**Kick-off memo: wrist servomotor for the small six-axis arm**

The robot group needs a servomotor with a pinion for one wrist axis, 3,000 a year. It drives a wheel inside the wrist and must hold the axis when power is lost.

**Performance**
- 0.17 kW at 6000 rpm: 0.27 N·m continuous, 0.8 N·m peak.
- Without supply, the shaft holds at least 0.27 N·m and gives way by no more than 2 degrees.
- Shaft angle known within 15 arc minutes over each turn.

**Fixed by the wrist**
- 40 mm frame. Bore 30 H7 in the wrist, 4 mm deep at full diameter. Two opposite M3 threads on a 46 mm circle, with screws entered from the motor side.
- Pinion: module 0.8, 28 teeth, 20 degrees, 8 mm face, lying 6 to 14 mm ahead of the mounting face.
- At most 140 mm behind the mounting face and 60 mm across. On one side, wiring or connectors may reach 40 mm from the axis. Free cable ends don't count.
- At most 0.8 kg.

**Fixed by the drive in the cabinet**
- Three-phase output from a 325 V link.
- A switched output of 24 V ±10 %, at most 0.5 A.
- Angle input for either a resolver (7 V, 10 kHz) or a serial encoder.
- Winding temperature input. Its circuit needs safe separation from the winding to IEC 61800-5-1.

**Surroundings**
- Any position, 5 to 40 °C. The pinion runs in the wrist's grease, which must stay out of the motor. The robot's covers keep off dust and splashes.

**Service**
- The motor is exchanged as a unit, without soldering or work on the robot's harness.

**Cost**
- Aim for a factory cost of 200 euro, with no more than 60,000 euro of tooling in all.

Processes and suppliers are open.

The designer's answer:

**What the pinion asks of the shaft**

170 W at 628 rad/s is 0.27 N·m. The pitch radius is 0.8 × 28 / 2 = 11.2 mm, so the peak of 0.8 N·m gives 71 N along the pitch circle and 71 / cos 20° = 76 N on the tooth.

I put an 8 mm bearing (608) close behind the pinion and a 6 mm one (696) at the far end. The tooth force acts 18 mm ahead of the front bearing's middle, and the bearings stand 91.5 mm apart. The front one carries 76 × 109.5 / 91.5 = 91 N and the rear one 15 N, little for either. The shaft's thinnest section under the front bearing is a 7.7 mm undercut. It sees about 1,320 N·mm, or 30 MPa. Tripled for the notch, that is 90 MPa against some 400 MPa of fatigue strength in tempered 42CrMo4.

A pinion cut on the shaft would save a key. But the front bearing has to pass over one end, and it would be caught between a 24 mm pinion and its own shoulder. So the pinion is separate: 16MnCr5, hobbed, case-hardened and keyed. One M3 screw draws pinion, seal sleeve and inner ring against the shoulder. The hardened sleeve gives a 12 mm fluororubber lip seal its track and keeps the grease out.

**Torque inside a 40 mm frame**

The heads of the mounting screws sit on a 46 mm circle, which leaves about 40 mm for the body. With a 2 mm wall, the stator is 36 mm outside. I choose nine slots, six poles, a 19.6 mm bore and a 42 mm stack. Rated torque then needs a shear of 0.27 / (2π × 0.0098² × 0.042) = 10.7 kPa in the gap. Half the stack would double that, and the length limit doesn't force it.

Each tooth carries 90 turns of 0.25 mm wire, with three coils in series per phase. I expect 0.73 A at rated torque. The induced voltage is then about 170 / (3 × 0.73) = 78 V a phase, or 190 V peak between lines, well under the 325 V link.

Two neodymium rings are bonded on the shaft under a 0.2 mm stainless sleeve. The sleeve clears the stator by 0.275 mm, so the housing has to keep the bearings in line.

**Where the brake goes**

Holding without supply means a brake that closes by itself, by permanent magnets or by springs. The magnet type is compact, but it releases only within a window of current. Between a cold coil at 26.4 V and a 130 °C coil at 21.6 V, my current runs from 0.39 to 0.21 A, so I take springs.

Behind the rear bearing, the brake's 23 mm would push the resolver that much further out on a 6 mm journal. Ahead of the stator it lies between the bearings, and the resolver sits directly on the rear one.

Six springs press with 48 N on a disc lined on both faces, at a mean radius of 11.75 mm. That gives 48 × 0.4 × 2 × 11.75 = 0.45 N·m. With worn linings and the least friction value it is 45 × 0.3 × 2 × 11.75 = 0.32 N·m. The coil has 72 ohms, hence 0.33 A and 8 W. The air gap is 0.15 mm, set by three spacers ground to the measured plates. The disc slides on a hexagon, which is cheaper than a spline. Hexagon and spacers together leave 1.4 degrees of lash.

**Angle and temperature**

An encoder would put electronics beside a hot winding. A frameless size 10 resolver has none, borrows the motor's bearings and is rated at 10 arc minutes. Two clamps hold its case, so electrical zero can be set from outside. A thermistor with reinforced insulation lies between two coil heads, and its pair has its own outlet.

**A housing in sections**

Die-cast sections would need several dies, which I put at about 15,000 euro each, and every seat would still be turned. At 3,000 a year I turn the shield and cap from 6061 bar, and the tube and a short band from tube stock. The tooling money goes into the laminations: 84 sheets × 3,000 is 252,000 a year, which pays for a progressive die. The end insulators are moulded in PBT-GF30, the grommets and cover pressed in silicone, and the flat plates cut by laser.

The sections centre on 2 mm pilots with 0.06 mm play. Three joints can put the rear bearing 0.09 mm off axis. The other 0.185 mm of the gap must cover squareness and run-out, still to be toleranced.

An M2 clearance hole does not fit in a 2 mm wall, so three long M2 screws run inside, through notches in the back of the stack. Dowels and a grub screw clock the sections to the stack, so the screws find their threads.

The tube is shrunk on the stack with 0.08 mm interference. At 215 °C it opens by 36 × 23.6e-6 × 195 = 0.166 mm, enough for the largest stack, 0.128 mm over the smallest bore.

**Leads**

A plug standing on the body would reach 20 + 19.3 = 39 mm before its mate is on, against 40 mm allowed. So the phase, brake and thermistor wires leave through grommets, join the resolver's wires along the body under one steel tie and run to plugs behind the motor: four pins for power and earth, two for the brake, eight for signals. The earth wire has its own screw and toothed washer on a rear lug.

**Assembly and service**

The front bearing, circlip, brake magnet, springs, spacers and armature go into the shield. The finished rotor, with the disc on its hub, is pressed in. The counterplate passes over the rotor and closes the brake, then sleeve and seal follow. The wound tube, band, grommets and cap come next, and the tie screws. Rear plate, earth, resolver, cover and pinion follow, and the leads' sleeves, plugs and tie finish it. The wave spring in the cap loads the rear bearing with 20 N and lets the shaft grow.

**Check against the brief**

- *Rated and peak torque, speed:* speed met, 190 V of 325 V. The peak takes 2.2 A if the teeth don't saturate, which is to be worked out. Heat is to be tested. Copper loses 3 × 0.73² × 10.2 = 16 W when cold and the brake 8 W. At 12 W/m²K in still air, the body's 0.0137 m² would need nearly 150 K of rise to shed that, so most must leave through the mounting face. Hot copper loses 23 W, and iron and seal add theirs. The robot group must say what the wrist takes at 40 °C; if too little, the stack must grow.
- *Holding torque:* met on paper, 0.32 N·m at worst against 0.27, if the springs are at most 14 % weak. Friction is to be tested.
- *Give under the brake:* met at nominal sizes, 1.4 degrees of 2. Another 0.04 mm of play in the hexagon uses up the rest, so its tolerance is to be set and its wear tested.
- *24 V output:* current met, 0.39 A at 5 °C and 26.4 V. Release is to be tested. I estimate 119 N of pull on a new gap, but only 47 N against 45 N of spring at 0.3 mm, hot and at low voltage. That is the end of the linings' life, and too thin a margin: the coil must get stronger or the wear limit smaller.
- *Angle:* not shown. The resolver's rating takes 10 of the 15 arc minutes; what eccentric seats add is to be worked out and tested.
- *Wrist interface:* met: spigot 30 h7, holes on 46 mm, pinion 6 to 14 mm ahead. The rear lugs, and on one side the brake leads, stand in line with the mounting screws, so these need a short angled key. I accept that to keep lugs and ears in one plane.
- *Length and width:* met, 124.5 of 140 mm behind the mounting face and 52 of 60 mm across the ears. Beside the body, the leads reach about 35 mm from the axis.
- *Mass:* met by estimate, 0.67 of 0.8 kg.
- *Safe separation:* rests on the thermistor's insulation and its own outlet. Creepage is to be worked out, the voltage tested.
- *Grease and surroundings:* seal to be tested. The front bearing's 0.022 mm fit in aluminium loosens a little above 100 °C. The circlip then still holds it endways, but against creep the seat needs retaining compound. In any position, the wave spring's 20 N outweighs the motor's 6.6 N.
- *Stator fit:* nominally 0.03 mm tight at 130 °C. The loosest pair, with 0.033 mm cold, loses about 0.046 mm and comes free. The grub screw then holds the stack from turning, but endways only the front ledge stops it. The stack's ±0.035 mm must be narrowed, or stacks and tubes paired by size, and the loosest pair tested hot.
- *Exchange:* met, with two screws and three plugs.
- *Cost:* not costed, nor is the tooling against its 60,000 euro. Parts, die and moulds must be quoted before release. Turned housings, laser-cut plates, stock bearings and a single large die serve it.

design.py (build123d, millimetres) builds the pieces and their assembly, and ends with product, the parts list, where each made piece names the folder of its shop programs. Its other words: bodies: what moves as one, the first standing still; joins: how the copies of a body hold; joints: a tree, each at 0 in the pose drawn; after: joints that move first; stops: copies that meet at the end of a range; springs: their two ends; cables: drawn only; order: each copy with the way it comes from, and how far; show: about six seconds of the product at work; stands: false if it is held, hung or bolted down; mounted: what a wall, door or bench holds; part_of: the larger machine; in_place: wound, tied or threaded where it sits; yearly: how many are made in a year; spec: the ratings, loads, sizes and flows of such a product; drives: what moves each axis; tolerances: datums, sizes and fits that matter, by piece. Part 1 of 2:

FILE: design.py
"""Wrist servomotor of a small six-axis robot: 40 mm frame, 0.17 kW at 6000 rpm, with holding brake, resolver and pinion."""
import math

from build123d import *


# ---- Housing. Angles count from the ear that lies under the leads.
EAR_TURN = 25  # that ear, from +x
BODY_D = 40
BORE_D = 36
Z_FLANGE = 14
SHIELD_L, TUBE_L, BAND_L, CAP_L, PLATE_T = 22, 60, 8.5, 16.5, 2
Z_TUBE = Z_FLANGE + SHIELD_L
Z_BAND = Z_TUBE + TUBE_L
Z_CAP = Z_BAND + BAND_L
Z_PLATE = Z_CAP + CAP_L
Z_REAR = Z_PLATE + PLATE_T
SEAM, LEAD_IN = 0.15, 0.3  # chamfers
PLAY, G6 = 0.06, 0.01  # play on the diameter: pilots, and the floating outer ring
K5, P6 = 0.005, 0.022  # interference: inner rings, and the fixed outer ring, which stays tight in the aluminium up to 100 C
PILOT_D, PILOT_L, SOCKET_L = 38, 2, 2.2  # each section centres in the next
SPIGOT_D, SPIGOT_L = 30, 3.5  # 30 h7, into the robot's wrist
EAR_T, EAR_D, EAR_BLEND, EAR_ROOT = 4, 52, 3, 1.2
MOUNT_PCD, MOUNT_HOLE, MOUNT_SINK = 46, 3.4, 4  # PCD 46; ISO 273 medium clearance for the two M3 screws of the robot's wrist
RELIEF_D = 7  # room for the mounting screw and its key
LUG_R, LUG_TIP, LUG_W, LUG_L = 22, 25, 5.5, 9.5
LUG_ROUND, LUG_BLEND = 1, 2.2
LUG_SCREW, LUG_HOLE, LUG_PITCH, LUG_SCREW_L = 2.5, 2.7, 0.45, 8
EARTH_SCREW, EARTH_PITCH, EARTH_HOLE, EARTH_NOTCH_D = 3, 0.5, 3.2, 7.6  # the far lug is the earth stud
LOCK_WASHER_D, LOCK_WASHER_T, TOOTHED_D, TOOTHED_T = 7, 0.5, 6, 0.4
M2, M2_HOLE, M2_PITCH, M2_SINK = 2, 2.2, 0.4, 4.5
CAP_TAP_L, SHIELD_TAP_L, RUN_ON, MOUTH_D, MOUTH_L = 5, 8, 1.5, 2.1, 1  # blind M2 holes; a plain mouth leads the long screws in
TIE_R, TIE_ANGLES = 16.9, (60, 180, 300)  # three tie screws hold the stack
TIE_L, TIE_THREAD_L, TIE_SHANK = 94, 8, 1.74  # class 10.9, 700 N each at 0.3 N m
TIE_HEAD_D, TIE_HEAD_L, TIE_KEY, TIE_KEY_L = 3.6, 1.8, 1.5, 1.1
TIE_SINK_D, TIE_SINK_L = 4, 6
DOWEL_D, DOWEL_CORE, DOWEL_SEAT, DOWEL_ANGLE = 2, 1.9, 4, 20  # a dowel in the shield and one in the cap clock both to grooves of the stack
FRONT_DOWEL_L, REAR_DOWEL_L = 36, 20
Z_GRUB, GRUB_L, GRUB_KEY = 93.5, 3, 0.9  # its tip keys the stack to the tube
LEDGE_D, LEDGE_L, LEDGE_NOTCH_D, LEDGE_NOTCH_R = 35, 3, 4, 15.95  # the stator's shoulder
SHRINK_FIT, Z_SEAT_END, ENTRY_D = 0.08, 92, 36.3  # the tube goes on at 215 C, heated for 5 minutes at most, and is still 0.03 tight at 130 C
PASSING = (*TIE_ANGLES, -DOWEL_ANGLE)  # what runs past the brake and the ledge

# ---- Outlets: open notches take grommets that are on the wires already, and the next section closes them
BRAKE_WAY, PHASE_WAY, PROBE_WAY = 15, 40, -22
OUTLET_DEPTH, OUTLET_FLOOR, OUTLET_SIDE, OUTLET_ROUND = 3, 1.6, 1.5, 0.5  # from the wires to the seam, to the floor and to the flanks
Z_BRAKE_WAY, Z_OUTLET = Z_TUBE - OUTLET_DEPTH, Z_CAP + OUTLET_DEPTH
WIRE_PITCH, GROMMET_BORE = 1.6, 1  # each 1.1 wire is gripped in a hole of its own
GROMMET_RIM, GROMMET_GRIP, GROMMET_SQUEEZE = 0.7, 0.1, 0.25

# ---- Bearings and seal
FRONT_BEARING = (8, 22, 7, 12.5)  # 608 with C4 clearance for its two tight fits: bore, outside, width, inner ring
REAR_BEARING = (6, 15, 5, 8.9)  # 696 with C3 clearance for its tight inner ring
Z_FRONT_BEARING, Z_REAR_BEARING = 18.5, 111
Z_SHOULDER = Z_FRONT_BEARING + FRONT_BEARING[2]
CLIP_D, CLIP_T, CLIP_SLOT = 23, 1, 1.1  # DIN 472 22 x 1
CLIP_LUG, CLIP_B, CLIP_HOLE, CLIP_GAP = 4.2, 2.5, 2, 5.1
SEAL_D, SEAL_OD, SEAL_W, Z_SEAL_SEAT = 12, 24, 5, 16  # narrow series, form A of DIN 3760
WAVE_OD, WAVE_ID, WAVE_T, WAVE_HIGH = 14.6, 12, 0.2, 0.9
CAP_HOLE_D = 11

# ---- Pinion
MODULE, TEETH, PRESSURE_ANGLE, BACKLASH, PINION_W = 0.8, 28, 20, 0.04, 8
PINION_D = MODULE * (TEETH + 2)
PINION_L, PINION_HUB_D, RECESS_D, RECESS_L = 10.5, 14, 14, 2.5
WASHER_D, WASHER_T = 12, 2.3
END_SCREW, END_SCREW_L, END_PITCH, END_HOLE, END_HEAD_D = 3, 10, 0.5, 3.4, 6.72  # ISO 10642 M3
KEY_W, KEY_L, KEY_SEAT, KEY_WAY = 2, 6, 1.2, 1  # DIN 6885 A

# ---- Brake
# It holds 48 N x 0.4 x 2 faces x 11.75 mm = 0.45 N m, and 0.34 at the lining's least friction value of 0.3.
# At 21.6 V and 130 C its magnet pulls 119 N over the new gap and 47 N over 0.3, where the springs press with 45 N.
Z_BRAKE, BRAKE_PILOT_D, BRAKE_PILOT_L = 27, 19, 1
BRAKE_D, BRAKE_BORE, BRAKE_L = 34.4, 10.6, 16
PASS_D, PASS_FLOOR = 3, 15.7  # grooves for the tie screws and the dowel
GROOVE_ID, GROOVE_OD, GROOVE_L, POTTING = 17.5, 25.5, 12.8, 0.1
LEAD_SLOT, NOSE_R = 3, 16.5  # the slot is open to the pole face, so the coil drops in with its leads
BRAKE_R, BRAKE_ANGLES, BRAKE_SCREW_L = 15, (0, 120, 240), 30
SPRING_ANGLES = tuple(range(30, 360, 60))
SPRING_D, SPRING_WIRE, SPRING_COILS, SPRING_FREE, POCKET_D, POCKET_L = 2.4, 0.45, 15, 12.3, 2.6, 10
AIR_GAP, ARMATURE_T, CARRIER_T, LINING_T, COUNTER_T = 0.15, 2.4, 1.2, 0.6, 1.9
PLATES_D, COUNTER_BORE = 35.4, 21  # armature and counterplate; the latter passes over the rotor
DISC_D, LINING_ID, LAND_D, LAND_L, BOSS_D, BOSS_L = 26, 21, 20.9, 0.3, 19, 2.2  # a land centres each lining
SPACER_HOLE, SPACER_SEAT = 3.5, 1.5
SPACER_D = SPACER_HOLE - PLAY
SPACER_L = SPACER_SEAT + AIR_GAP + ARMATURE_T + CARRIER_T + 2 * LINING_T  # ground in sets to the measured armature and lined disc, which sets the gap
HUB_AF, HUB_PLAY, HUB_D, HUB_BORE, HUB_L, HUB_CONE = 14, 0.08, 16, 10, 6.5, 1.45  # hexagon and spacers leave 1.4 degrees of lash
Z_POLE = Z_BRAKE + BRAKE_L
Z_ARMATURE = Z_POLE + AIR_GAP
Z_DISC = Z_ARMATURE + ARMATURE_T
Z_COUNTER = Z_POLE - SPACER_SEAT + SPACER_L

# ---- Stator: 9 slots, 90 turns a tooth, 10.2 ohm a phase, 0.27 N m at 0.73 A and 0.8 N m at 2.2 A
Z_STACK, SHEETS, SHEET_T = 56, 84, 0.5
STACK_L = SHEETS * SHEET_T
Z_STACK_END = Z_STACK + STACK_L
STATOR_D, STATOR_BORE, SLOTS = BORE_D + SHRINK_FIT, 19.6, 9
STATOR_BAND = 0.035  # each way on the outside diameter
SLOT_PITCH = 360 / SLOTS
TOOTH_ANGLES = tuple(SLOT_PITCH * (k + 0.5) for k in range(SLOTS))
SLOT_ANGLES = tuple(SLOT_PITCH * k for k in range(SLOTS))
TOOTH_W, SHOE_BACK, SLOT_FLOOR, SLOT_MOUTH, SLOT_ROUND = 3.2, 10.85, 15, 2, 0.45
NOTCH_FLOOR, TIE_NOTCH, DOWEL_NOTCH = 15.8, 2.4, 2.1
PEG_R, PEG_D, PEG_L, PEG_ANGLES = 16.4, 1.2, 2, (100, 220)
LINER_T, FLAP_GAP = 0.2, 0.1
FORMER_T, FORMER_D, FORMER_BORE, FORMER_WALL_L = 2, 34.5, 20, 3.9  # the liners run on through both insulators: 2 mm from wire to iron
GATE_FLAT = 0.5  # sinks the gate's vestige, so that it clears the tube's ledge
FLANGE_IN, FLANGE_OUT, FLANGE_W = 10.2, 11, 5.4
POST_W, POST_SEAT, POST_L, POST_OUT, POST_ANGLES = 2.4, 5, 5.8, 16.9, (100, 220, 340)
COIL_IN, COIL_OUT, COIL_T, TAIL_D = 11.1, 14.3, 1.9, 0.4
PAD_R, PAD_TURN, PAD_HOLE = 13.4, 10, 0.6
BOARD_D, BOARD_BORE, BOARD_T = 31.6, 21, 1
PHASE_R, PHASE_HOLE, PHASE_ANGLES = 14.2, 0.9, (PHASE_WAY + SLOT_PITCH, PHASE_WAY, PHASE_WAY - SLOT_PITCH)
PROBE_ANGLE, PROBE_R, PROBE_D, PROBE_L, PROBE_NOTCH = 7 * SLOT_PITCH, 13.7, 2.5, 4.2, 2.7  # two sleeves, 0.45 in all, part it from the winding
Z_BOARD = Z_STACK_END + POST_SEAT
Z_PROBE = Z_STACK_END + FORMER_T

# ---- Rotor: two ground ring magnets, magnetised after bonding with 6 skewed poles; 0.55 magnetic gap
MAGNET_D, MAGNET_L = 18.5, STACK_L / 2
CORE_D, MAGNET_BOND, BOND = 14, 0.08, 0.03  # glue gaps on the diameter
SLEEVE_D, SLEEVE_T, SLEEVE_L = 19.05, 0.2, STACK_L + 2  # 3/4 inch tube as drawn, 0.15 over the magnets
RING_T = 2.5
Z_SHAFT, Z_COLLAR, Z_CORE_END, Z_JOURNAL_END, Z_NUT, Z_SHAFT_END = 2.8, Z_STACK - 3.5, Z_STACK_END + 4, 131.5, 133, 135.8
Z_JOURNAL = Z_REAR_BEARING + REAR_BEARING[2]
COLLAR_D, REAR_NECK_D, JOURNAL_D = 16, 8, 6
NUT_THREAD, NUT_PITCH, NUT_AF, NUT_L, RUN_OUT_D = 5, 0.5, 8, 2.5, 4.2  # ISO 4035 M5 x 0.5
UNDERCUT_W, UNDERCUT = 1, 0.15
END_TAP_L, END_DRILL_L, CENTRE_D = 8.5, 10.5, 3.8
Z_HUB = Z_COLLAR - HUB_L
Z_KEYS = (6.8, Z_HUB + HUB_L / 2)

# ---- Resolver
RESOLVER_D, RESOLVER_L = 26.5, 18.5  # size 10 frameless resolver
RESOLVER_SEAT = 3  # 2.2 of it centres the case
Z_RESOLVER = Z_PLATE - RESOLVER_SEAT
RESOLVER_GROOVE_D, RESOLVER_GROOVE_W = 24.8, 1.9
RESOLVER_BORE, RESOLVER_GAP, RESOLVER_HUB_D = 15.4, 0.2, 8.5
HEEL_H, HEEL_FROM = 0.25, 1.5  # a clamp stands on its heel and its nose only, so it grips whatever the plate's thickness
CLAMP_R, CLAMP_ANGLES, CLAMP_D, CLAMP_T, CLAMP_FLAT, CLAMP_SCREW_L = 15.8, (-86, 94), 6.4, 1, 2.3, 6
COVER_T, COVER_TOP, COVER_L, COVER_GRIP = 1.2, 1, 7.7, 0.6
COVER_DISC_D, COVER_DISC_T = 26, 1  # lies on the resolver's rim and keeps the soft top off the shaft
Z_COVER_DISC = Z_RESOLVER + RESOLVER_L

# ---- Tie, leads and plugs, in the product's frame. A course lists x, y, z and, at each corner, the bend's radius.
STRAP_W, STRAP_T, Z_STRAP, SQUEEZE = 4.6, 0.25, 99.2, 0.2
LOCK_ANGLE, LOCK_L, LOCK_W, LOCK_T, LOCK_BALL = 217, 8, 6.4, 2.5, 3.4
TAG_RING, TAG_T, TAG_NECK, TAG_L, TAG_TURN = 5.5, 0.5, 2.2, 10.5, 90
BARREL_D, BARREL_L, GRIP_L = 2.2, 3, 2  # crimped on the strands and on the insulation
PLUG_L, PLUG_BACK, PLUG_H, PLUG_STEP, PLUG_RAIL, PIN_DEPTH, PIN_CAVITY = 14, 6.5, 6, 0.4, 0.8, 2, 1.2
PIN_PITCH, EARTH_PIN = {8: 1.5, 4: 4.2, 2: 3}, 3  # the pitch goes by the number of pins
POWER_WIRE, EARTH_WIRE, SIGNAL_WIRE, WIRE_BEND = 1.1, 1.2, 0.9, 3.6
THICK_D, THICK_BORE, THIN_D, THIN_BORE = 7, 5.6, 5, 3.8  # braided sleeving
SHRINK_D, SHRINK_BORE, PAIR_D, PAIR_BORE, SHRINK_T, SHRINK_LAP = 4.4, 3.6, 3.4, 2.5, 0.4, 12  # heat-shrink tube
THICK_R, THIN_R, THIN_ANGLE = BODY_D / 2 + THICK_D / 2 - SQUEEZE, BODY_D / 2 + THIN_D / 2 - SQUEEZE, 100  # both leads under the tie
MOUTH, PAIR_AT = (27.3, 7), (21.1, -4.9)  # where the power wires gather, and where the brake pair passes the tie
THIN_AT = (THIN_R * math.cos(math.radians(THIN_ANGLE)), THIN_R * math.sin(math.radians(THIN_ANGLE)))
RESOLVER_OUTLET, RESOLVER_OUTLET_D, RESOLVER_ASIDE = (12.7, 0, 126), 3.6, 1.4  # its wires leave half of the braid to the thermistor pair
RESOLVER_LOOP = [(15, 0, 128.5), (17.2, 0, 131, 4.4), (THICK_R, -RESOLVER_ASIDE, 128.8, 4.4), (THICK_R, -RESOLVER_ASIDE, 108.5)]
THICK_COURSE = [(THICK_R, 0, 104), (THICK_R, 0, 82, 9), (23, 20, 82, 9), (21.6, 20, 141, 70), (10.4, 22, 185, 90), (-18, 29, 227, 12), (-40, 30, 223, 8), (-40, 30, 212)]
Z_GATHER = 120.5
THIN_COURSE = [(*MOUTH, 110), (*MOUTH, 92, 5), (18, 15, 91.5, 20), (8.5, 23, 90.5, 14), (*THIN_AT, 90.5, 6), (*THIN_AT, 106, 16),
               (-24, 25, 145, 50), (-42.5, 27, 164.5, 20), (-56, 27.5, 175)]
SHRINK_COURSE = [(-56.9, 27.5, 175.7), (-62.3, 27.7, 179.9, 8), (-72.5, 28, 181.5, 4.7), (-72.5, 28, 175)]
PAIR_COURSE = [(18.7, 15.7, 38.5), (18.7, 15.7, 41, 6), (22.3, 11, 48, 12), (22.3, 10.5, 57, 30), (19.3, 11, 69, 30), (16.3, 14.6, 80)]
PAIR_GUARD = [(*PAIR_AT, 96), (*PAIR_AT, 102.5)]
SIGNAL_PLUG = Location((-47, 30, 198)) * Rot(0, -90, 0) * Rot(6, -6, -138)
POWER_PLUG = Location((-77.5, 50, 165)) * Rot(0, 0, 18) * Rot(-73, 0, 180)
BRAKE_PLUG = Location((-73, 44, 154)) * Rot(0, 0, 18) * Rot(-75, 0, 90)


def polar(r, angle):
    return r * math.cos(math.radians(angle)), r * math.sin(math.radians(angle))


def turned(point, angle):
    c, s = polar(1, angle)
    return point[0] * c - point[1] * s, point[0] * s + point[1] * c


def broken(points):
    """A contour of (radius, z) with the corners chamfered that carry a third number."""
    out = []
    for before, p, after in zip(points[-1:] + points[:-1], points, points[1:] + points[:1]):
        if len(p) == 2:
            out.append(p)
            continue
        for q in (before, after):
            part = p[2] / math.dist(p[:2], q[:2])
            out.append((p[0] + (q[0] - p[0]) * part, p[1] + (q[1] - p[1]) * part))
    return out


def half_section(outside, inside=None):
    """The sketch to revolve: both contours run from the lower end to the upper."""
    inside = inside or [(0, outside[0][1]), (0, outside[-1][1])]
    with BuildSketch(Plane.XZ) as section:
        Polygon(*broken(outside + inside[::-1]), align=None)
    return section.sketch


def plain(d, length, edge=LEAD_IN):
    return [(d / 2, 0, edge), (d / 2, length, edge)]


def radial(angle, z):
    """The plane across a radial hole, on the axis."""
    return Plane(origin=(0, 0, z), x_dir=(0, 0, 1), z_dir=(*polar(1, angle), 0))


def ring_of(r, angles, z=0):
    return [Location((*polar(r, a), z), (0, 0, a)) for a in angles]


def blind_holes(places, depth, d=M2, core=M2 - M2_PITCH):
    """Tapped or reamed blind holes that go down from the places, with the core hole running on."""
    with BuildPart() as holes:
        with Locations(*places):
            Cylinder(d / 2, depth, align=DOWN)
            Cylinder(core / 2, depth + RUN_ON, align=DOWN)
    return holes.part


def notch(width, floor=NOTCH_FLOOR):
    """Round-bottomed, and open toward +x."""
    with BuildSketch() as opening:
        SlotCenterPoint((R_BODY, 0), (floor + width / 2, 0), width)
    return opening.sketch


def bends(course):
    """Start, middle and end of the arc at each corner of a course, each with its direction."""
    points, arcs = [Vector(*corner[:3]) for corner in course], []
    for k, corner in enumerate(course[1:-1], 1):
        into, away = (points[k] - points[k - 1]).normalized(), (points[k + 1] - points[k]).normalized()
        half = math.radians(into.get_angle(away)) / 2
        middle = points[k] + (away - into).normalized() * corner[3] * (1 / math.cos(half) - 1)
        reach = corner[3] * math.tan(half)
        arcs.append([(points[k] - into * reach, into), (middle, (into + away).normalized()), (points[k] + away * reach, away)])
    return [(points[0], (points[1] - points[0]).normalized())], *arcs, [(points[-1], (points[-1] - points[-2]).normalized())]


def beside(course, r, angle):
    """The course of one wire of a bundle, r from its middle."""
    points = [Vector(*corner[:3]) for corner in course]
    ways = [(b - a).normalized() for a, b in zip(points, points[1:])]
    across = Vector(0, 1, 0).cross(ways[0]).normalized()
    shift = (across * r).rotate(Axis((0, 0, 0), ways[0]), angle)
    moved = [(*(points[0] + shift), WIRE_BEND)]
    for point, corner, into, away in zip(points[1:], course[1:], ways, ways[1:]):
        mitre = (into + away).normalized()
        on_mitre = shift - into * (shift.dot(mitre) / into.dot(mitre))
        inward = (away - into * away.dot(into)).normalized()
        moved.append((*(point + on_mitre), corner[3] - shift.dot(inward)))
        shift = on_mitre - away * on_mitre.dot(away)
    return moved + [(*(points[-1] + shift), WIRE_BEND)]


UP, DOWN = (Align.CENTER, Align.CENTER, Align.MIN), (Align.CENTER, Align.CENTER, Align.MAX)
OVER, OUTWARD = Rot(180, 0, 0), Rot(0, 90, 0)
R_BODY, R_BORE, R_SOCKET, R_PILOT = BODY_D / 2, BORE_D / 2, PILOT_D / 2, (PILOT_D - PLAY) / 2

# ---------------------------------------------------------------- housing
SHIELD_FLOOR, SHIELD_TOP = Z_BRAKE - Z_FLANGE, SHIELD_L + PILOT_L
R_SEAT, CLIP_SEAT = (FRONT_BEARING[1] - P6) / 2, Z_FRONT_BEARING - CLIP_T - Z_FLANGE
SHIELD_OUT = [(SPIGOT_D / 2, -SPIGOT_L, 0.5), (SPIGOT_D / 2, 0), (R_BODY, 0), (R_BODY, SHIELD_L, SEAM), (R_PILOT, SHIELD_L), (R_PILOT, SHIELD_TOP, LEAD_IN)]
SHIELD_IN = [(SEAL_OD / 2, -SPIGOT_L, 0.5), (SEAL_OD / 2, Z_SEAL_SEAT - Z_FLANGE), (R_SEAT, Z_SEAL_SEAT - Z_FLANGE, LEAD_IN),
             (R_SEAT, Z_SHOULDER - Z_FLANGE), (BRAKE_PILOT_D / 2, Z_SHOULDER - Z_FLANGE), (BRAKE_PILOT_D / 2, SHIELD_FLOOR, LEAD_IN),
             (R_BORE, SHIELD_FLOOR), (R_BORE, SHIELD_TOP, SEAM)]


def outlet_width(wires):
    return (wires - 1) * WIRE_PITCH + 2 * OUTLET_SIDE


def outlet_section(wires, grow=0, top=OUTLET_DEPTH + PILOT_L):
    """An outlet on +x with its wires at z = 0, open toward +z."""
    with BuildSketch(Plane.YZ) as section:
        with Locations((0, top)):
            Rectangle(outlet_width(wires) + 2 * grow, top + OUTLET_FLOOR + grow, align=(Align.CENTER, Align.MAX))
        fillet(section.vertices().group_by(Axis.Y)[0], OUTLET_ROUND + grow)
    return section.sketch


def flange_outline():
    """Two opposite corners of the frame's square are left as ears."""
    with BuildSketch() as flange:
        corner, side = R_BODY * math.sqrt(2), R_BODY / math.sqrt(2)
        Polygon((corner, 0), (side, side), (-side, side), (-corner, 0), (-side, -side), (side, -side), align=None)
        Circle(EAR_D / 2, mode=Mode.INTERSECT)
        fillet([v for v in flange.vertices() if abs(v.X) > R_BODY], EAR_BLEND)
        Circle(R_BODY)
    return flange.sketch


def make_front_shield():
    with BuildPart() as shield:
        with BuildSketch(Plane.XZ) as collar:
            Polygon((SPIGOT_D / 2, 0), (EAR_D, 0), (EAR_D, EAR_T), (R_BODY, EAR_T), (R_BODY, 2 * EAR_T), (SPIGOT_D / 2, 2 * EAR_T), align=None)
            fillet(collar.vertices().sort_by_distance((R_BODY, EAR_T))[0], EAR_ROOT)
        revolve(axis=Axis.Z)
        extrude(flange_outline(), amount=2 * EAR_T, mode=Mode.INTERSECT)
        revolve(half_section(SHIELD_OUT, SHIELD_IN), Axis.Z)
        with Locations((0, 0, CLIP_SEAT)):
            Cylinder(CLIP_D / 2, CLIP_SLOT, align=UP, mode=Mode.SUBTRACT)
        with Locations(*ring_of(MOUNT_PCD / 2, (0, 180), EAR_T)):
            Cylinder(RELIEF_D / 2, SHIELD_L, align=UP, mode=Mode.SUBTRACT)
            CounterSinkHole(MOUNT_HOLE / 2, MOUNT_SINK / 2, EAR_T + 1, 90)
        screws = ring_of(TIE_R, TIE_ANGLES, SHIELD_FLOOR) + ring_of(BRAKE_R, BRAKE_ANGLES, SHIELD_FLOOR)
        add(blind_holes(screws, SHIELD_TAP_L), mode=Mode.SUBTRACT)
        with Locations(*screws):
            Cylinder(MOUTH_D / 2, MOUTH_L, align=DOWN, mode=Mode.SUBTRACT)
        add(blind_holes(ring_of(TIE_R, [-DOWEL_ANGLE], SHIELD_FLOOR), DOWEL_SEAT, DOWEL_D, DOWEL_CORE), mode=Mode.SUBTRACT)
        extrude(Pos(0, 0, Z_BRAKE_WAY - Z_FLANGE) * Rot(0, 0, BRAKE_WAY) * outlet_section(2), amount=R_BODY + 1, mode=Mode.SUBTRACT)
    return shield.part


LEDGE, TUBE_TOP = Z_STACK - Z_TUBE, TUBE_L + PILOT_L
TUBE_OUT = [*plain(BODY_D, TUBE_L, SEAM), (R_PILOT, TUBE_L), (R_PILOT, TUBE_TOP, LEAD_IN)]
TUBE_IN = [(R_SOCKET, 0, LEAD_IN), (R_SOCKET, SOCKET_L), (R_BORE, SOCKET_L, LEAD_IN), (R_BORE, LEDGE - LEDGE_L), (LEDGE_D / 2, LEDGE - LEDGE_L), (LEDGE_D / 2, LEDGE),
           (R_BORE, LEDGE), (R_BORE, Z_SEAT_END - Z_TUBE - 1), (ENTRY_D / 2, Z_SEAT_END - Z_TUBE), (ENTRY_D / 2, TUBE_TOP, SEAM)]


def make_stator_tube():
    with BuildPart() as tube:
        revolve(half_section(TUBE_OUT, TUBE_IN), Axis.Z)
        with Locations(*ring_of(LEDGE_NOTCH_R, PASSING, LEDGE)):
            Cylinder(LEDGE_NOTCH_D / 2, LEDGE_L, align=DOWN, mode=Mode.SUBTRACT)
        with BuildSketch(radial(-DOWEL_ANGLE, Z_GRUB - Z_TUBE)):
            Circle(M2 / 2)
        extrude(amount=R_BODY + 1, mode=Mode.SUBTRACT)
    return tube.part


BAND_OUT = plain(BODY_D, BAND_L, SEAM)
BAND_IN = [(R_SOCKET, 0, LEAD_IN), (R_SOCKET, SOCKET_L), (R_BORE, SOCKET_L, SEAM), (R_BORE, BAND_L - SOCKET_L, SEAM), (R_SOCKET, BAND_L - SOCKET_L), (R_SOCKET, BAND_L, LEAD_IN)]


def make_rear_band():
    with BuildPart() as band:
        revolve(half_section(BAND_OUT, BAND_IN), Axis.Z)
    return band.part


CEILING = Z_REAR_BEARING - Z_CAP
SPRING_SEAT, R_FLOAT = CEILING + REAR_BEARING[2] + WAVE_HIGH, (REAR_BEARING[1] + G6) / 2
CAP_OUT = [(R_PILOT, -PILOT_L, LEAD_IN), (R_PILOT, 0), (R_BODY, 0, SEAM), (R_BODY, CAP_L)]
CAP_IN = [(R_BORE, -PILOT_L, SEAM), (R_BORE, CEILING), (R_FLOAT, CEILING, LEAD_IN), (R_FLOAT, SPRING_SEAT), (CAP_HOLE_D / 2, SPRING_SEAT),
          (CAP_HOLE_D / 2, CAP_L - RESOLVER_SEAT), (RESOLVER_D / 2, CAP_L - RESOLVER_SEAT), (RESOLVER_D / 2, CAP_L, LEAD_IN)]


def lug_outline(angles=(0, 180)):
    """The body's circle with its lugs; the far one lies under the leads."""
    with BuildSketch() as lugs:
        Circle(R_BODY)
        with Locations(*ring_of(LUG_TIP / 2, angles)):
            RectangleRounded(LUG_TIP, LUG_W, LUG_ROUND)
        fillet([v for v in lugs.vertices() if abs(v.X) < R_BODY and abs(v.Y) > 1], LUG_BLEND)
    return lugs.sketch


def make_rear_cap():
    with BuildPart() as cap:
        extrude(Plane.XY.offset(CAP_L) * lug_outline(), amount=LUG_L, dir=(0, 0, -1))
        Cylinder(R_SOCKET, CAP_L, align=UP, mode=Mode.SUBTRACT)
        revolve(half_section(CAP_OUT, CAP_IN), Axis.Z)
        with Locations(*ring_of(TIE_R, TIE_ANGLES, CAP_L)):
            CounterBoreHole(M2_HOLE / 2, TIE_SINK_D / 2, TIE_SINK_L, CAP_L - CEILING)
        for d, r, angle in ((LUG_SCREW, LUG_R, 180), (EARTH_SCREW, LUG_R, 0), (DOWEL_D, TIE_R, DOWEL_ANGLE)):
            with Locations((*polar(r, angle), CAP_L)):
                Hole(d / 2)
        add(blind_holes(ring_of(CLAMP_R, CLAMP_ANGLES, CAP_L), CAP_TAP_L), mode=Mode.SUBTRACT)
        for wires, angle in ((3, PHASE_WAY), (2, PROBE_WAY)):
            extrude(Pos(0, 0, OUTLET_DEPTH) * Rot(0, 0, angle) * OVER * outlet_section(wires), amount=R_BODY + 1, mode=Mode.SUBTRACT)
    return cap.part


def make_rear_plate():
    with BuildPart() as plate:
        extrude(lug_outline([180]), amount=PLATE_T)
        Hole(RESOLVER_D / 2 + 0.15)
        with Locations((-LUG_R, 0)):
            Hole(LUG_HOLE / 2)
        with Locations((LUG_R, 0)):
            Hole(EARTH_NOTCH_D / 2)  # the earth screw holds nothing but its tag
        with Locations(*ring_of(CLAMP_R, CLAMP_ANGLES)):
            Hole(M2_HOLE / 2)
    return plate.part


def make_tie_screw():
    """The thread is rolled, so it stands proud of the shank."""
    outside = [(M2 / 2, -TIE_L, 0.2), (M2 / 2, TIE_THREAD_L - TIE_L), (TIE_SHANK / 2, TIE_THREAD_L - TIE_L), (TIE_SHANK / 2, 0), (TIE_HEAD_D / 2, 0), (TIE_HEAD_D / 2, TIE_HEAD_L, 0.2)]
    with BuildPart() as screw:
        revolve(half_section(outside), Axis.Z)
        with BuildSketch(Plane.XY.offset(TIE_HEAD_L)):
            RegularPolygon(TIE_KEY / 2, 6, major_radius=False)
        extrude(amount=-TIE_KEY_L, mode=Mode.SUBTRACT)
    return screw.part


def wire_seats(wires):
    return [(k - (wires - 1) / 2) * WIRE_PITCH for k in range(wires)]


def grommet_for(wires):
    """About the motor's axis, on +x; it has a rim on each side of the wall."""
    top, reach = OUTLET_DEPTH + GROMMET_SQUEEZE, R_BODY + GROMMET_RIM
    with BuildPart() as grommet:
        extrude(outlet_section(wires, GROMMET_RIM, top), amount=reach)
        with BuildSketch():
            Circle(R_BODY)
            Circle(R_BORE, mode=Mode.SUBTRACT)
        extrude(amount=top, both=True, mode=Mode.SUBTRACT)
        extrude(outlet_section(wires, GROMMET_GRIP, top), amount=reach)
        with BuildSketch():
            Circle(reach)
            Circle(R_BORE - GROMMET_RIM, mode=Mode.SUBTRACT)
        extrude(amount=top, both=True, mode=Mode.INTERSECT)
        with BuildSketch(Plane.YZ):
            with Locations(*[(y, 0) for y in wire_seats(wires)]):
                Circle(GROMMET_BORE / 2)
        extrude(amount=reach, mode=Mode.SUBTRACT)
    return grommet.part


def make_outlet_grommet():
    return grommet_for(3)


def make_pair_grommet():
    return grommet_for(2)


# ---------------------------------------------------------------- stator
def slot_corners():
    """One side of the slot that lies on +x, from the shoe's tip to the floor."""
    half, lean = TOOTH_W / 2, math.radians(SLOT_PITCH / 2)
    tip = SHOE_BACK * math.tan(lean) - SLOT_MOUTH / 2 / math.cos(lean)
    root = (SLOT_FLOOR - half * math.sin(lean)) / math.cos(lean)
    return [turned(p, SLOT_PITCH / 2) for p in ((SHOE_BACK, -tip), (SHOE_BACK, -half), (root, -half))]


def slot_outline():
    side = [(STATOR_BORE / 2 - 1, SLOT_MOUTH / 2), *slot_corners()]
    with BuildSketch() as slot:
        Polygon(*[(x, -y) for x, y in side], *side[::-1], align=None)
        fillet([v for v in slot.vertices() if abs(v.Y) > SLOT_MOUTH / 2 + 0.1], SLOT_ROUND)
    return slot.sketch


def make_lamination():
    with BuildPart() as lamination:
        with BuildSketch():
            Circle(STATOR_D / 2)
            Circle(STATOR_BORE / 2, mode=Mode.SUBTRACT)
            with PolarLocations(0, SLOTS):
                add(slot_outline(), mode=Mode.SUBTRACT)
            with Locations(*ring_of(0, TIE_ANGLES)):
                add(notch(TIE_NOTCH), mode=Mode.SUBTRACT)
            with Locations(*ring_of(0, (DOWEL_ANGLE, -DOWEL_ANGLE))):
                add(notch(DOWEL_NOTCH), mode=Mode.SUBTRACT)
            with Locations(*ring_of(PEG_R, [side * a for a in PEG_ANGLES for side in (1, -1)])):
                Circle(PEG_D / 2, mode=Mode.SUBTRACT)
        extrude(amount=SHEET_T)
    return lamination.part


def liner_line():
    """Half of the liner's outer face: floor, flank, lip and flap."""
    tip, shoe, root = slot_corners()
    part = (shoe[1] - FLAP_GAP / 2) / (shoe[1] - tip[1])
    return [(SLOT_FLOOR, 0), root, shoe, (shoe[0] + (tip[0] - shoe[0]) * part, FLAP_GAP / 2), (COIL_OUT, FLAP_GAP / 2)]


LINER_L = STACK_L + 2 * FORMER_T


def make_slot_liner():
    """Its flaps are tucked in after winding: they close the slot and part the two coils in it."""
    with BuildPart() as liner:
        with BuildSketch():
            with BuildLine():
                FilletPolyline(*liner_line(), radius=SLOT_ROUND)
                offset(amount=LINER_T, side=Side.LEFT)
            make_face()
            mirror(about=Plane.XZ)
        extrude(amount=LINER_L)
    return liner.part


def make_end_insulator():
    """Carries the stack's slots on over the liners' ends; its flanges and its wall overhang these, and keep them in place."""
    with BuildPart() as former:
        with BuildSketch():
            Circle(FORMER_D / 2)
            Circle(FORMER_BORE / 2, mode=Mode.SUBTRACT)
            with PolarLocations(0, SLOTS):
                add(slot_outline(), mode=Mode.SUBTRACT)
            with Locations(*ring_of(0, (*TIE_ANGLES, DOWEL_ANGLE))):
                add(notch(TIE_NOTCH), mode=Mode.SUBTRACT)
            with Locations((FORMER_D / 2, 0)):
                Rectangle(2 * GATE_FLAT, FORMER_D, mode=Mode.SUBTRACT)
        extrude(amount=FORMER_T)
        with BuildSketch(Plane.XY.offset(FORMER_T)):
            Circle(NOTCH_FLOOR)
            Circle(SLOT_FLOOR, mode=Mode.SUBTRACT)
            with Locations(*ring_of((FLANGE_IN + FLANGE_OUT) / 2, TOOTH_ANGLES)):
                Rectangle(FLANGE_OUT - FLANGE_IN, FLANGE_W)
        extrude(amount=FORMER_WALL_L - FORMER_T)
        with BuildSketch(Plane.XY.offset(FORMER_T)):  # three posts carry and centre the board
            with Locations(*ring_of((SLOT_FLOOR + POST_OUT) / 2 + 0.1, POST_ANGLES)):
                Rectangle(POST_OUT - SLOT_FLOOR, POST_W)
        extrude(amount=POST_L - FORMER_T, taper=1)
        with Locations((0, 0, POST_SEAT)):
            Cylinder(BOARD_D / 2 + 0.1, BOARD_T, align=UP, mode=Mode.SUBTRACT)
        with Locations(*ring_of(PEG_R, PEG_ANGLES)):
            Cone(PEG_D / 2 - 0.1, PEG_D / 2 - 0.05, PEG_L, align=DOWN)
    return former.part


def make_coil():
    """On the tooth that lies along +x, with both tails standing up through the board."""
    wide = TOOTH_W + 2 * LINER_T
    with BuildPart() as coil:
        with BuildSketch(Plane.YZ.offset(COIL_IN)):
            with Locations((0, STACK_L / 2)):
                RectangleRounded(wide + 2 * COIL_T, LINER_L + 2 * COIL_T, COIL_T + 0.5)
                Rectangle(wide, LINER_L, mode=Mode.SUBTRACT)
        extrude(amount=COIL_OUT - COIL_IN)
        with Locations(*ring_of(PAD_R, (-PAD_TURN, PAD_TURN), STACK_L)):
            Cylinder(TAIL_D / 2, POST_SEAT + BOARD_T + 0.5, align=UP)
    return coil.part


def make_interconnect_board():
    with BuildPart() as board:
        Cylinder(BOARD_D / 2, BOARD_T, align=UP)
        Hole(BOARD_BORE / 2)
        with Locations(*ring_of(PAD_R, [a + side * PAD_TURN for a in TOOTH_ANGLES for side in (-1, 1)])):
            Hole(PAD_HOLE / 2)
        with Locations(*ring_of(PHASE_R, PHASE_ANGLES)):
            Hole(PHASE_HOLE / 2)
        extrude(Rot(0, 0, PROBE_ANGLE) * notch(PROBE_NOTCH, PROBE_R - PROBE_NOTCH / 2), amount=BOARD_T, mode=Mode.SUBTRACT)
    return board.part


def make_thermistor():
    with BuildPart() as bead:
        Cylinder(PROBE_D / 2, PROBE_L, align=UP)
        fillet(bead.edges().sort_by(Axis.Z)[0], PROBE_D / 2 - 0.1)
    return bead.part


# ---------------------------------------------------------------- rotor
OUTPUT_D = FRONT_BEARING[0] - 0.01  # 8 h6
SHAFT_STEPS = [  # diameter, from, to: heights as in the product
    (OUTPUT_D, Z_SHAFT, Z_FRONT_BEARING), (FRONT_BEARING[0] + K5, Z_FRONT_BEARING, Z_SHOULDER), (HUB_BORE - BOND, Z_SHOULDER, Z_COLLAR),
    (COLLAR_D, Z_COLLAR, Z_STACK - RING_T), (CORE_D - MAGNET_BOND, Z_STACK - RING_T, Z_CORE_END), (REAR_NECK_D, Z_CORE_END, Z_REAR_BEARING),
    (REAR_BEARING[0] + K5, Z_REAR_BEARING, Z_JOURNAL), (JOURNAL_D - G6, Z_JOURNAL, Z_JOURNAL_END), (NUT_THREAD, Z_JOURNAL_END, Z_SHAFT_END)]
SHAFT_UNDERCUTS = [  # diameter at the bottom, and where it begins
    (FRONT_BEARING[0] - 2 * UNDERCUT, Z_SHOULDER - UNDERCUT_W), (CORE_D - 2 * UNDERCUT, Z_STACK - RING_T), (REAR_BEARING[0] - 2 * UNDERCUT, Z_REAR_BEARING), (RUN_OUT_D, Z_JOURNAL_END)]
KEY_SEATS = [(FRONT_BEARING[0] / 2 - KEY_SEAT, Z_KEYS[0]), (HUB_BORE / 2 - KEY_SEAT, Z_KEYS[1])]
END_CENTRE_D = 2


def shaft_contour(steps=SHAFT_STEPS):
    """Each step that stands well above its neighbour has a lead-in on that side."""
    contour, sizes = [], [0, *(s[0] for s in steps), 0]
    for k, (d, start, end) in enumerate(steps):
        for z, beside in ((start, sizes[k]), (end, sizes[k + 2])):
            contour.append((d / 2, z, LEAD_IN) if d - beside > 0.9 else (d / 2, z))
    return contour


def make_shaft():
    slope = math.tan(math.radians(30))
    core = (END_SCREW - END_PITCH) / 2
    inside = [(CENTRE_D / 2, Z_SHAFT), (END_SCREW / 2, Z_SHAFT + (CENTRE_D - END_SCREW) / 2 / slope), (END_SCREW / 2, Z_SHAFT + END_TAP_L), (core, Z_SHAFT + END_TAP_L),
              (core, Z_SHAFT + END_DRILL_L), (0, Z_SHAFT + END_DRILL_L + 0.6 * core), (0, Z_SHAFT_END - END_CENTRE_D / 2 / slope), (END_CENTRE_D / 2, Z_SHAFT_END)]
    with BuildPart() as shaft:
        revolve(half_section(shaft_contour(), inside), Axis.Z)
        for d, z in SHAFT_UNDERCUTS:
            with BuildSketch(Plane.XY.offset(z)):
                Circle(d / 2 + 0.5)
                Circle(d / 2, mode=Mode.SUBTRACT)
            extrude(amount=UNDERCUT_W, mode=Mode.SUBTRACT)
        for floor, z in KEY_SEATS:
            with BuildSketch(Plane.YZ.offset(floor)):
                with Locations((0, z)):
                    SlotOverall(KEY_L, KEY_W, rotation=90)
            extrude(amount=KEY_W, mode=Mode.SUBTRACT)
    return shaft.part


def make_magnet():
    with BuildPart() as magnet:
        revolve(half_section(plain(MAGNET_D, MAGNET_L), plain(CORE_D, MAGNET_L)), Axis.Z)
    return magnet.part


def make_magnet_sleeve():
    with BuildPart() as sleeve:
        Cylinder(SLEEVE_D / 2, SLEEVE_L, align=UP)
        Hole(SLEEVE_D / 2 - SLEEVE_T)
    return sleeve.part


RING_OUT, RING_IN = plain(MAGNET_D, RING_T), plain(CORE_D, RING_T)


def make_balance_ring():
    with BuildPart() as ring:
        revolve(half_section(RING_OUT, RING_IN), Axis.Z)
    return ring.part


RUNNER_L = Z_FRONT_BEARING - PINION_L
RUNNER_OUT, RUNNER_IN = plain(SEAL_D, RUNNER_L, 0.5), plain(FRONT_BEARING[0], RUNNER_L)


def make_seal_sleeve():
    with BuildPart() as sleeve:
        revolve(half_section(RUNNER_OUT, RUNNER_IN), Axis.Z)
    return sleeve.part


PINION_OUT = [(PINION_D / 2, 0, 0.4), (PINION_D / 2, PINION_W, 0.4), (PINION_HUB_D / 2, PINION_W, 0.5), (PINION_HUB_D / 2, PINION_L, LEAD_IN)]
PINION_IN = [(RECESS_D / 2, 0, LEAD_IN), (RECESS_D / 2, RECESS_L, 0.5), (FRONT_BEARING[0] / 2, RECESS_L, LEAD_IN), (FRONT_BEARING[0] / 2, PINION_L, LEAD_IN)]


def tooth_gap():
    """The involute gap that lies half a pitch from +x."""
    pitch_r = MODULE * TEETH / 2
    base_r, root_r = pitch_r * math.cos(math.radians(PRESSURE_ANGLE)), pitch_r - 1.25 * MODULE
    roll = lambda r: math.degrees(math.sqrt(max((r / base_r) ** 2 - 1, 0)) - math.acos(min(base_r / r, 1)))
    half = lambda r: 90 / TEETH + math.degrees(BACKLASH / 2 / pitch_r) + roll(r) - roll(pitch_r)
    radii = [root_r + k * 0.6 * MODULE for k in range(6)]
    flanks = [[polar(r, 180 / TEETH + side * half(r)) for r in radii] for side in (-1, 1)]
    with BuildSketch() as gap:
        with BuildLine():
            for flank in flanks:
                Spline(*flank)
            Line(flanks[0][0], flanks[1][0])
            Line(flanks[0][-1], flanks[1][-1])
        make_face()
        fillet(sorted(gap.vertices(), key=lambda v: math.hypot(v.X, v.Y))[:2], 0.3 * MODULE)
    return gap.sketch


def make_pinion():
    with BuildPart() as pinion:
        revolve(half_section(PINION_OUT, PINION_IN), Axis.Z)
        with BuildSketch():
            with PolarLocations(0, TEETH):
                add(tooth_gap())
            Rectangle(FRONT_BEARING[0] / 2 + KEY_WAY, KEY_W, align=(Align.MIN, Align.CENTER))
        extrude(amount=PINION_L, mode=Mode.SUBTRACT)
    return pinion.part


WASHER_OUT = plain(WASHER_D, WASHER_T, 0.2)
WASHER_IN = [(END_HEAD_D / 2, 0), (END_HOLE / 2, (END_HEAD_D - END_HOLE) / 2), (END_HOLE / 2, WASHER_T)]


def make_pinion_washer():
    with BuildPart() as washer:
        revolve(half_section(WASHER_OUT, WASHER_IN), Axis.Z)
    return washer.part


# ---------------------------------------------------------------- brake
def brake_plate(bore):
    """The blank of armature and counterplate."""
    with BuildSketch() as outline:
        Circle(PLATES_D / 2)
        Circle(bore / 2, mode=Mode.SUBTRACT)
        with Locations(*ring_of(0, PASSING)):
            add(notch(PASS_D, PASS_FLOOR), mode=Mode.SUBTRACT)
    return outline.sketch


BRAKE_OUT = [((BRAKE_PILOT_D - PLAY) / 2, -BRAKE_PILOT_L, LEAD_IN), ((BRAKE_PILOT_D - PLAY) / 2, 0), (BRAKE_D / 2, 0, LEAD_IN), (BRAKE_D / 2, BRAKE_L)]
BRAKE_IN = [(BRAKE_BORE / 2, -BRAKE_PILOT_L, LEAD_IN), (BRAKE_BORE / 2, BRAKE_L, LEAD_IN)]


def make_brake_body():
    with BuildPart() as body:
        revolve(half_section(BRAKE_OUT, BRAKE_IN), Axis.Z)
        with Locations(*ring_of(PASS_FLOOR + PASS_D / 2, PASSING)):
            Cylinder(PASS_D / 2, BRAKE_L, align=UP, mode=Mode.SUBTRACT)
        with BuildSketch(Plane.XY.offset(BRAKE_L)):
            Circle(GROOVE_OD / 2)
            Circle(GROOVE_ID / 2, mode=Mode.SUBTRACT)
        extrude(amount=-GROOVE_L, mode=Mode.SUBTRACT)
        with Locations(*ring_of(BRAKE_R, SPRING_ANGLES, BRAKE_L)):
            Cylinder(POCKET_D / 2, POCKET_L, align=DOWN, mode=Mode.SUBTRACT)
        with Locations(*ring_of(BRAKE_R, BRAKE_ANGLES, BRAKE_L)):
            CounterBoreHole(M2_HOLE / 2, SPACER_HOLE / 2, SPACER_SEAT)
        with Locations(*ring_of(GROOVE_OD / 2 - 1, [BRAKE_WAY], Z_BRAKE_WAY - OUTLET_FLOOR - Z_BRAKE)):
            Box(R_BORE, LEAD_SLOT, BRAKE_L, align=(Align.MIN, Align.CENTER, Align.MIN), mode=Mode.SUBTRACT)
    return body.part


def make_brake_coil():
    """The joints with its two leads are potted in the nose."""
    with BuildPart() as coil:
        Cylinder(GROOVE_OD / 2 - POTTING, GROOVE_L - 4 * POTTING, align=UP)
        with Locations(*ring_of(0, [BRAKE_WAY], Z_BRAKE_WAY - Z_POLE + GROOVE_L)):
            Box(NOSE_R, LEAD_SLOT - 2 * POTTING, LEAD_SLOT - 2 * POTTING, align=(Align.MIN, Align.CENTER, Align.CENTER))
        Hole(GROOVE_ID / 2 + POTTING)
    return coil.part


def make_armature():
    with BuildPart() as armature:
        extrude(brake_plate(BRAKE_BORE), amount=ARMATURE_T)
        with Locations(*ring_of(BRAKE_R, BRAKE_ANGLES)):
            Hole(SPACER_HOLE / 2)  # it slides on the spacers
    return armature.part


def make_counterplate():
    with BuildPart() as plate:
        extrude(brake_plate(COUNTER_BORE), amount=COUNTER_T)
        with Locations(*ring_of(BRAKE_R, BRAKE_ANGLES, COUNTER_T)):
            CounterSinkHole(M2_HOLE / 2, M2_SINK / 2, counter_sink_angle=90)
    return plate.part


SPACER_OUT, SPACER_IN = plain(SPACER_D, SPACER_L, SEAM), [(M2_HOLE / 2, 0), (M2_HOLE / 2, SPACER_L)]


def make_brake_spacer():
    with BuildPart() as spacer:
        revolve(half_section(SPACER_OUT, SPACER_IN), Axis.Z)
    return spacer.part


def make_brake_spring():
    with BuildPart() as spring:
        Cylinder(SPRING_D / 2, POCKET_L + AIR_GAP, align=UP)
        Hole(SPRING_D / 2 - SPRING_WIRE)
    return spring.part


DISC_OUT = [(LAND_D / 2, -LAND_L), (LAND_D / 2, 0), (DISC_D / 2, 0), (DISC_D / 2, CARRIER_T), (LAND_D / 2, CARRIER_T), (LAND_D / 2, CARRIER_T + LAND_L),
            (BOSS_D / 2, CARRIER_T + LAND_L), (BOSS_D / 2, CARRIER_T + BOSS_L, LEAD_IN)]


def make_brake_disc():
    with BuildPart() as disc:
        revolve(half_section(DISC_OUT), Axis.Z)
        with BuildSketch():
            RegularPolygon(HUB_AF / 2, 6, major_radius=False)
        extrude(amount=CARRIER_T + BOSS_L, both=True, mode=Mode.SUBTRACT)
    return disc.part


def make_brake_lining():
    with BuildPart() as lining:
        Cylinder(DISC_D / 2, LINING_T, align=UP)
        Hole(LINING_ID / 2)
    return lining.part

HUB_OUT = [(HUB_D / 2, 0, HUB_CONE), (HUB_D / 2, HUB_L, LEAD_IN)]  # the cone runs out below the flats, and leads the disc on
HUB_IN = plain(HUB_BORE, HUB_L, 0.5)


def hub_hexagon():
    with BuildSketch() as hexagon:
        RegularPolygon((HUB_AF - HUB_PLAY) / 2, 6, major_radius=False)
    return hexagon.sketch


def make_brake_hub():
    with BuildPart() as hub:
        revolve(half_section(HUB_OUT, HUB_IN), Axis.Z)
        with BuildSketch():
            add(hub_hexagon())
            Rectangle(HUB_BORE / 2 + KEY_WAY, KEY_W, align=(Align.MIN, Align.CENTER), mode=Mode.SUBTRACT)
        extrude(amount=HUB_L, mode=Mode.INTERSECT)
    return hub.part


# ---------------------------------------------------------------- resolver
def make_resolver_stator():
    """Case with its clamp groove; inside, the rotary transformer below and the wound stack above."""
    case, groove, bore = RESOLVER_D / 2 - 0.01, RESOLVER_GROOVE_D / 2, RESOLVER_BORE / 2
    flank = Z_REAR - Z_RESOLVER + HEEL_H
    outside = [(case, 0, 0.5), (case, flank), (groove, flank), (groove, flank + RESOLVER_GROOVE_W), (case, flank + RESOLVER_GROOVE_W), (case, RESOLVER_L, LEAD_IN)]
    inside = [(11, 0), (11, 0.5), (bore, 0.5), (bore, 5), (12, 5), (12, 6), (8.5, 6, 0.8), (8.5, 8.5), (bore, 8.5), (bore, 12.5), (8.5, 12.5), (8.5, 15.5, 0.8), (12, 15.5), (12, RESOLVER_L)]
    with BuildPart() as stator:
        revolve(half_section(outside, inside), Axis.Z)
        with BuildSketch(radial(-EAR_TURN, RESOLVER_OUTLET[2] - Z_RESOLVER + 0.9).offset(RESOLVER_OUTLET[0] - 1)):
            Circle(RESOLVER_OUTLET_D / 2)
        extrude(amount=2, mode=Mode.SUBTRACT)
    return stator.part


def make_resolver_rotor():
    """The nut clamps its hub against the rear bearing's inner ring."""
    rim, hub, length = RESOLVER_BORE / 2 - RESOLVER_GAP, RESOLVER_HUB_D / 2, Z_NUT - Z_JOURNAL
    outside = [(hub, 0), (hub, 2.5), (rim, 2.5), (rim, 3.5), (6.8, 3.5), (6.8, 6), (rim, 6), (rim, 7), (hub, 7), (hub, 8), (6.8, 8, 0.8), (6.8, 10.5), (rim, 10.5), (rim, 14.5),
               (6.8, 14.5), (6.8, 16.5, 0.8), (hub, 16.5), (hub, length)]
    with BuildPart() as rotor:
        revolve(half_section(outside, plain(JOURNAL_D, length, SEAM)), Axis.Z)
    return rotor.part


def make_resolver_clamp():
    """Half a turn swings its flat to the resolver and sets this free."""
    with BuildPart() as clamp:
        with BuildSketch() as flat:
            Circle(CLAMP_D / 2)
            with Locations((CLAMP_FLAT, 0)):
                Rectangle(CLAMP_D, CLAMP_D, align=(Align.MIN, Align.CENTER), mode=Mode.SUBTRACT)
            fillet([v for v in flat.vertices() if v.X > 0], 0.5)
            Circle(M2_HOLE / 2, mode=Mode.SUBTRACT)
        extrude(amount=CLAMP_T)
        with Locations((HEEL_FROM, 0)):
            Box(CLAMP_D, CLAMP_D, HEEL_H, align=(Align.MAX, Align.CENTER, Align.MIN), mode=Mode.SUBTRACT)
    return clamp.part


def make_resolver_cover():
    bore = RESOLVER_D / 2 - COVER_GRIP
    with BuildPart() as cover:
        Cylinder(bore + COVER_T, COVER_L, align=UP)
        fillet(cover.edges().sort_by(Axis.Z)[-1], 1.5 * COVER_T)
        revolve(half_section([(bore + COVER_GRIP / 2, 0), (bore, COVER_GRIP), (bore, COVER_L - COVER_TOP)]), Axis.Z, mode=Mode.SUBTRACT)
    return cover.part


def make_cover_disc():
    with BuildPart() as disc:
        Cylinder(COVER_DISC_D / 2, COVER_DISC_T, align=UP)
    return disc.part


# ---------------------------------------------------------------- standard parts
def balls_of(size):
    """Radius of the ball track, and of a ball."""
    return (size[0] + size[1]) / 4, 0.14 * (size[1] - size[0])


def make_bearing_inner(size):
    bore, _, width, ring = size
    track, ball = balls_of(size)
    with BuildPart() as inner:
        revolve(half_section([(ring / 2, 0), (ring / 2, width)], plain(bore, width)), Axis.Z)
        with Locations((0, 0, width / 2)):
            Torus(track, ball + 0.01, mode=Mode.SUBTRACT)
    return inner.part


def make_bearing_outer(size):
    """With its balls and both shields."""
    _, outside, width, ring = size
    track, ball = balls_of(size)
    rim, gap, shield = 2 * track - ring / 2, ring / 2 + 0.05, 2 * LEAD_IN
    side = [(rim, 0), (rim, LEAD_IN), (gap, LEAD_IN), (gap, shield), (rim, shield)]
    with BuildPart() as outer:
        revolve(half_section(plain(outside, width, 0.4), side + [(r, width - z) for r, z in side[::-1]]), Axis.Z)
        with Locations((0, 0, width / 2)):
            with PolarLocations(track, 7):
                Sphere(ball)
    return outer.part


def make_circlip():
    outer = CLIP_D / 2
    reach, across = outer - CLIP_LUG + CLIP_HOLE, CLIP_GAP / 2 + CLIP_HOLE
    turn = math.asin(across / reach)
    with BuildPart() as ring:
        with BuildSketch() as flat:
            Circle(outer + CLIP_B)
            with Locations((0, -0.2 * CLIP_B)):
                Circle(outer - 0.8 * CLIP_B, mode=Mode.SUBTRACT)
            with Locations(Location((0, 0, 0), (0, 0, math.degrees(turn)))):
                with Locations((-CLIP_GAP / 4, -outer)):
                    Rectangle(2 * CLIP_HOLE + CLIP_GAP / 2, 2 * CLIP_LUG)
            mirror(about=Plane.YZ)
            Circle(outer, mode=Mode.INTERSECT)
            Rectangle(CLIP_GAP, 2 * outer, align=(Align.CENTER, Align.MAX), mode=Mode.SUBTRACT)
            fillet(flat.vertices(), 0.2 * CLIP_B)
            with Locations(*[(side * across, -reach * math.cos(turn)) for side in (-1, 1)]):
                Circle(CLIP_HOLE / 2, mode=Mode.SUBTRACT)
        extrude(amount=CLIP_T)
    return ring.part


def make_shaft_seal():
    r, h, w = SEAL_D / 2, (SEAL_OD - SEAL_D) / 2, SEAL_W
    ring = [(0.93, 0), (1, 0.1), (1, 0.9), (0.93, 1), (0.76, 1), (0.72, 0.95), (0.72, 0.28)]
    lip = [(0.3, 0.28), (0.25, 0.42), (0.3, 0.56), (0.3, 0.76), (0.36, 0.8), (0.36, 0.88), (0.3, 0.95), (0.23, 0.95), (0, 0.72), (0.205, 0.28), (0.22, 0)]
    with BuildPart() as seal:
        with BuildSketch(Plane.XZ):
            with BuildLine():
                Polyline(*[(r + a * h, b * w) for a, b in ring], *[(r + a * w, b * w) for a, b in lip], close=True)
            make_face()
            with Locations((r + 0.34 * w, 0.66 * w)):
                Circle(0.07 * w)  # garter spring
        revolve(axis=Axis.Z)
    return seal.part


def wave(radius):
    high = (WAVE_HIGH - WAVE_T) / 2
    return Edge.make_spline([(*polar(radius, a), high + high * math.cos(math.radians(3 * a))) for a in range(0, 360, 10)], periodic=True)


def make_wave_spring():
    with BuildPart() as washer:
        extrude(Face.make_surface_from_curves(wave(WAVE_ID / 2), wave(WAVE_OD / 2)), amount=WAVE_T, dir=(0, 0, 1))
    return washer.part


def make_key():
    with BuildPart() as key:
        with BuildSketch():
            SlotOverall(KEY_L, KEY_W)
        extrude(amount=KEY_W)
        chamfer(key.faces().sort_by(Axis.Z)[0].edges() + key.faces().sort_by(Axis.Z)[-1].edges(), 0.2)
    return key.part


def make_cap_screw(d, length):
    """ISO 4762."""
    head, key = {2: (3.8, 1.5), 2.5: (4.5, 2), 3: (5.5, 2.5)}[d]
    with BuildPart() as screw:
        revolve(half_section([(d / 2, -length, 0.12 * d), (d / 2, 0), (head / 2, 0), (head / 2, d, 0.1 * d)]), Axis.Z)
        with BuildSketch(Plane.XY.offset(d)):
            RegularPolygon(key / 2, 6, major_radius=False)
        extrude(amount=-0.55 * d, mode=Mode.SUBTRACT)
    return screw.part


def make_sunk_screw(d, length):
    """ISO 10642."""
    head, key = {2: (M2_SINK, 1.3), 3: (END_HEAD_D, 2)}[d]
    with BuildPart() as screw:
        revolve(half_section([(d / 2, -length, 0.1 * d), (d / 2, (d - head) / 2), (head / 2, 0)]), Axis.Z)
        with BuildSketch():
            RegularPolygon(key / 2, 6, major_radius=False)
        extrude(amount=-0.44 * d, mode=Mode.SUBTRACT)
    return screw.part


def make_grub_screw():
    """ISO 4026."""
    with BuildPart() as screw:
        revolve(half_section([(M2 / 2, -GRUB_L, 0.12 * M2), (M2 / 2, 0)]), Axis.Z)
        with BuildSketch():
            RegularPolygon(GRUB_KEY / 2, 6, major_radius=False)
        extrude(amount=-0.6 * M2, mode=Mode.SUBTRACT)
    return screw.part


def make_dowel(length):
    """ISO 2338."""
    with BuildPart() as dowel:
        revolve(half_section(plain(DOWEL_D, length, 0.1 * DOWEL_D)), Axis.Z)
    return dowel.part


def make_resolver_nut():
    corner = NUT_AF / math.sqrt(3)
    with BuildPart() as nut:
        revolve(half_section(plain(2 * corner + 0.1, NUT_L, corner - NUT_AF / 2), [(NUT_THREAD / 2, 0), (NUT_THREAD / 2, NUT_L)]), Axis.Z)
        with BuildSketch():
            RegularPolygon(corner, 6)
        extrude(amount=NUT_L, mode=Mode.INTERSECT)
    return nut.part


def make_lock_washer():
    """DIN 137, pressed flat."""
    with BuildPart() as washer:
        Cylinder(LOCK_WASHER_D / 2, LOCK_WASHER_T, align=UP)
        Hole(EARTH_HOLE / 2)
    return washer.part


def make_toothed_washer():
    """DIN 6798 A, pressed flat: its teeth bite through the lug's oxide."""
    with BuildPart() as washer:
        Cylinder(TOOTHED_D / 2, TOOTHED_T, align=UP)
        Hole(EARTH_HOLE / 2)
        with PolarLocations(TOOTHED_D / 2, 9):
            Box(1.4, 0.4, 2 * TOOTHED_T, mode=Mode.SUBTRACT)
    return washer.part


def make_earth_tag():
    """Ring terminal along +x: one barrel is crimped on the strands, the other on the insulation."""
    with BuildPart() as tag:
        with BuildSketch():
            Circle(TAG_RING / 2)
            Rectangle(TAG_L, TAG_NECK / 2, align=(Align.MIN, Align.CENTER))
            Rectangle(TAG_L - BARREL_L - GRIP_L, TAG_NECK, align=(Align.MIN, Align.CENTER))
            Circle(EARTH_HOLE / 2, mode=Mode.SUBTRACT)
        extrude(amount=TAG_T)
        for end, length in ((TAG_L, GRIP_L), (TAG_L - GRIP_L - TAG_T, BARREL_L)):
            with BuildSketch(Plane.YZ.offset(end)):
                with Locations((0, BARREL_D / 2)):
                    Circle(BARREL_D / 2)
                    Circle(EARTH_WIRE / 2, mode=Mode.SUBTRACT)
            extrude(amount=-length)
    return tag.part


def strap_loop(grow):
    """Round the body and over both leads."""
    with BuildSketch() as loop:
        Circle(R_BODY + grow)
        for angle, reach, d in ((0, THICK_R, THICK_D - 2 * SQUEEZE), (THIN_ANGLE, THIN_R, THIN_D - 2 * SQUEEZE)):
            lean = math.degrees(math.acos((R_BODY - d / 2) / reach))
            on_lead = [(reach + x, y) for x, y in (polar(d / 2 + grow, side * lean) for side in (-1, 1))]
            with Locations(Rot(0, 0, angle)):
                Polygon(polar(R_BODY + grow, -lean), *on_lead, polar(R_BODY + grow, lean), align=None)
            with Locations(polar(reach, angle)):
                Circle(d / 2 + grow)
    return loop.sketch
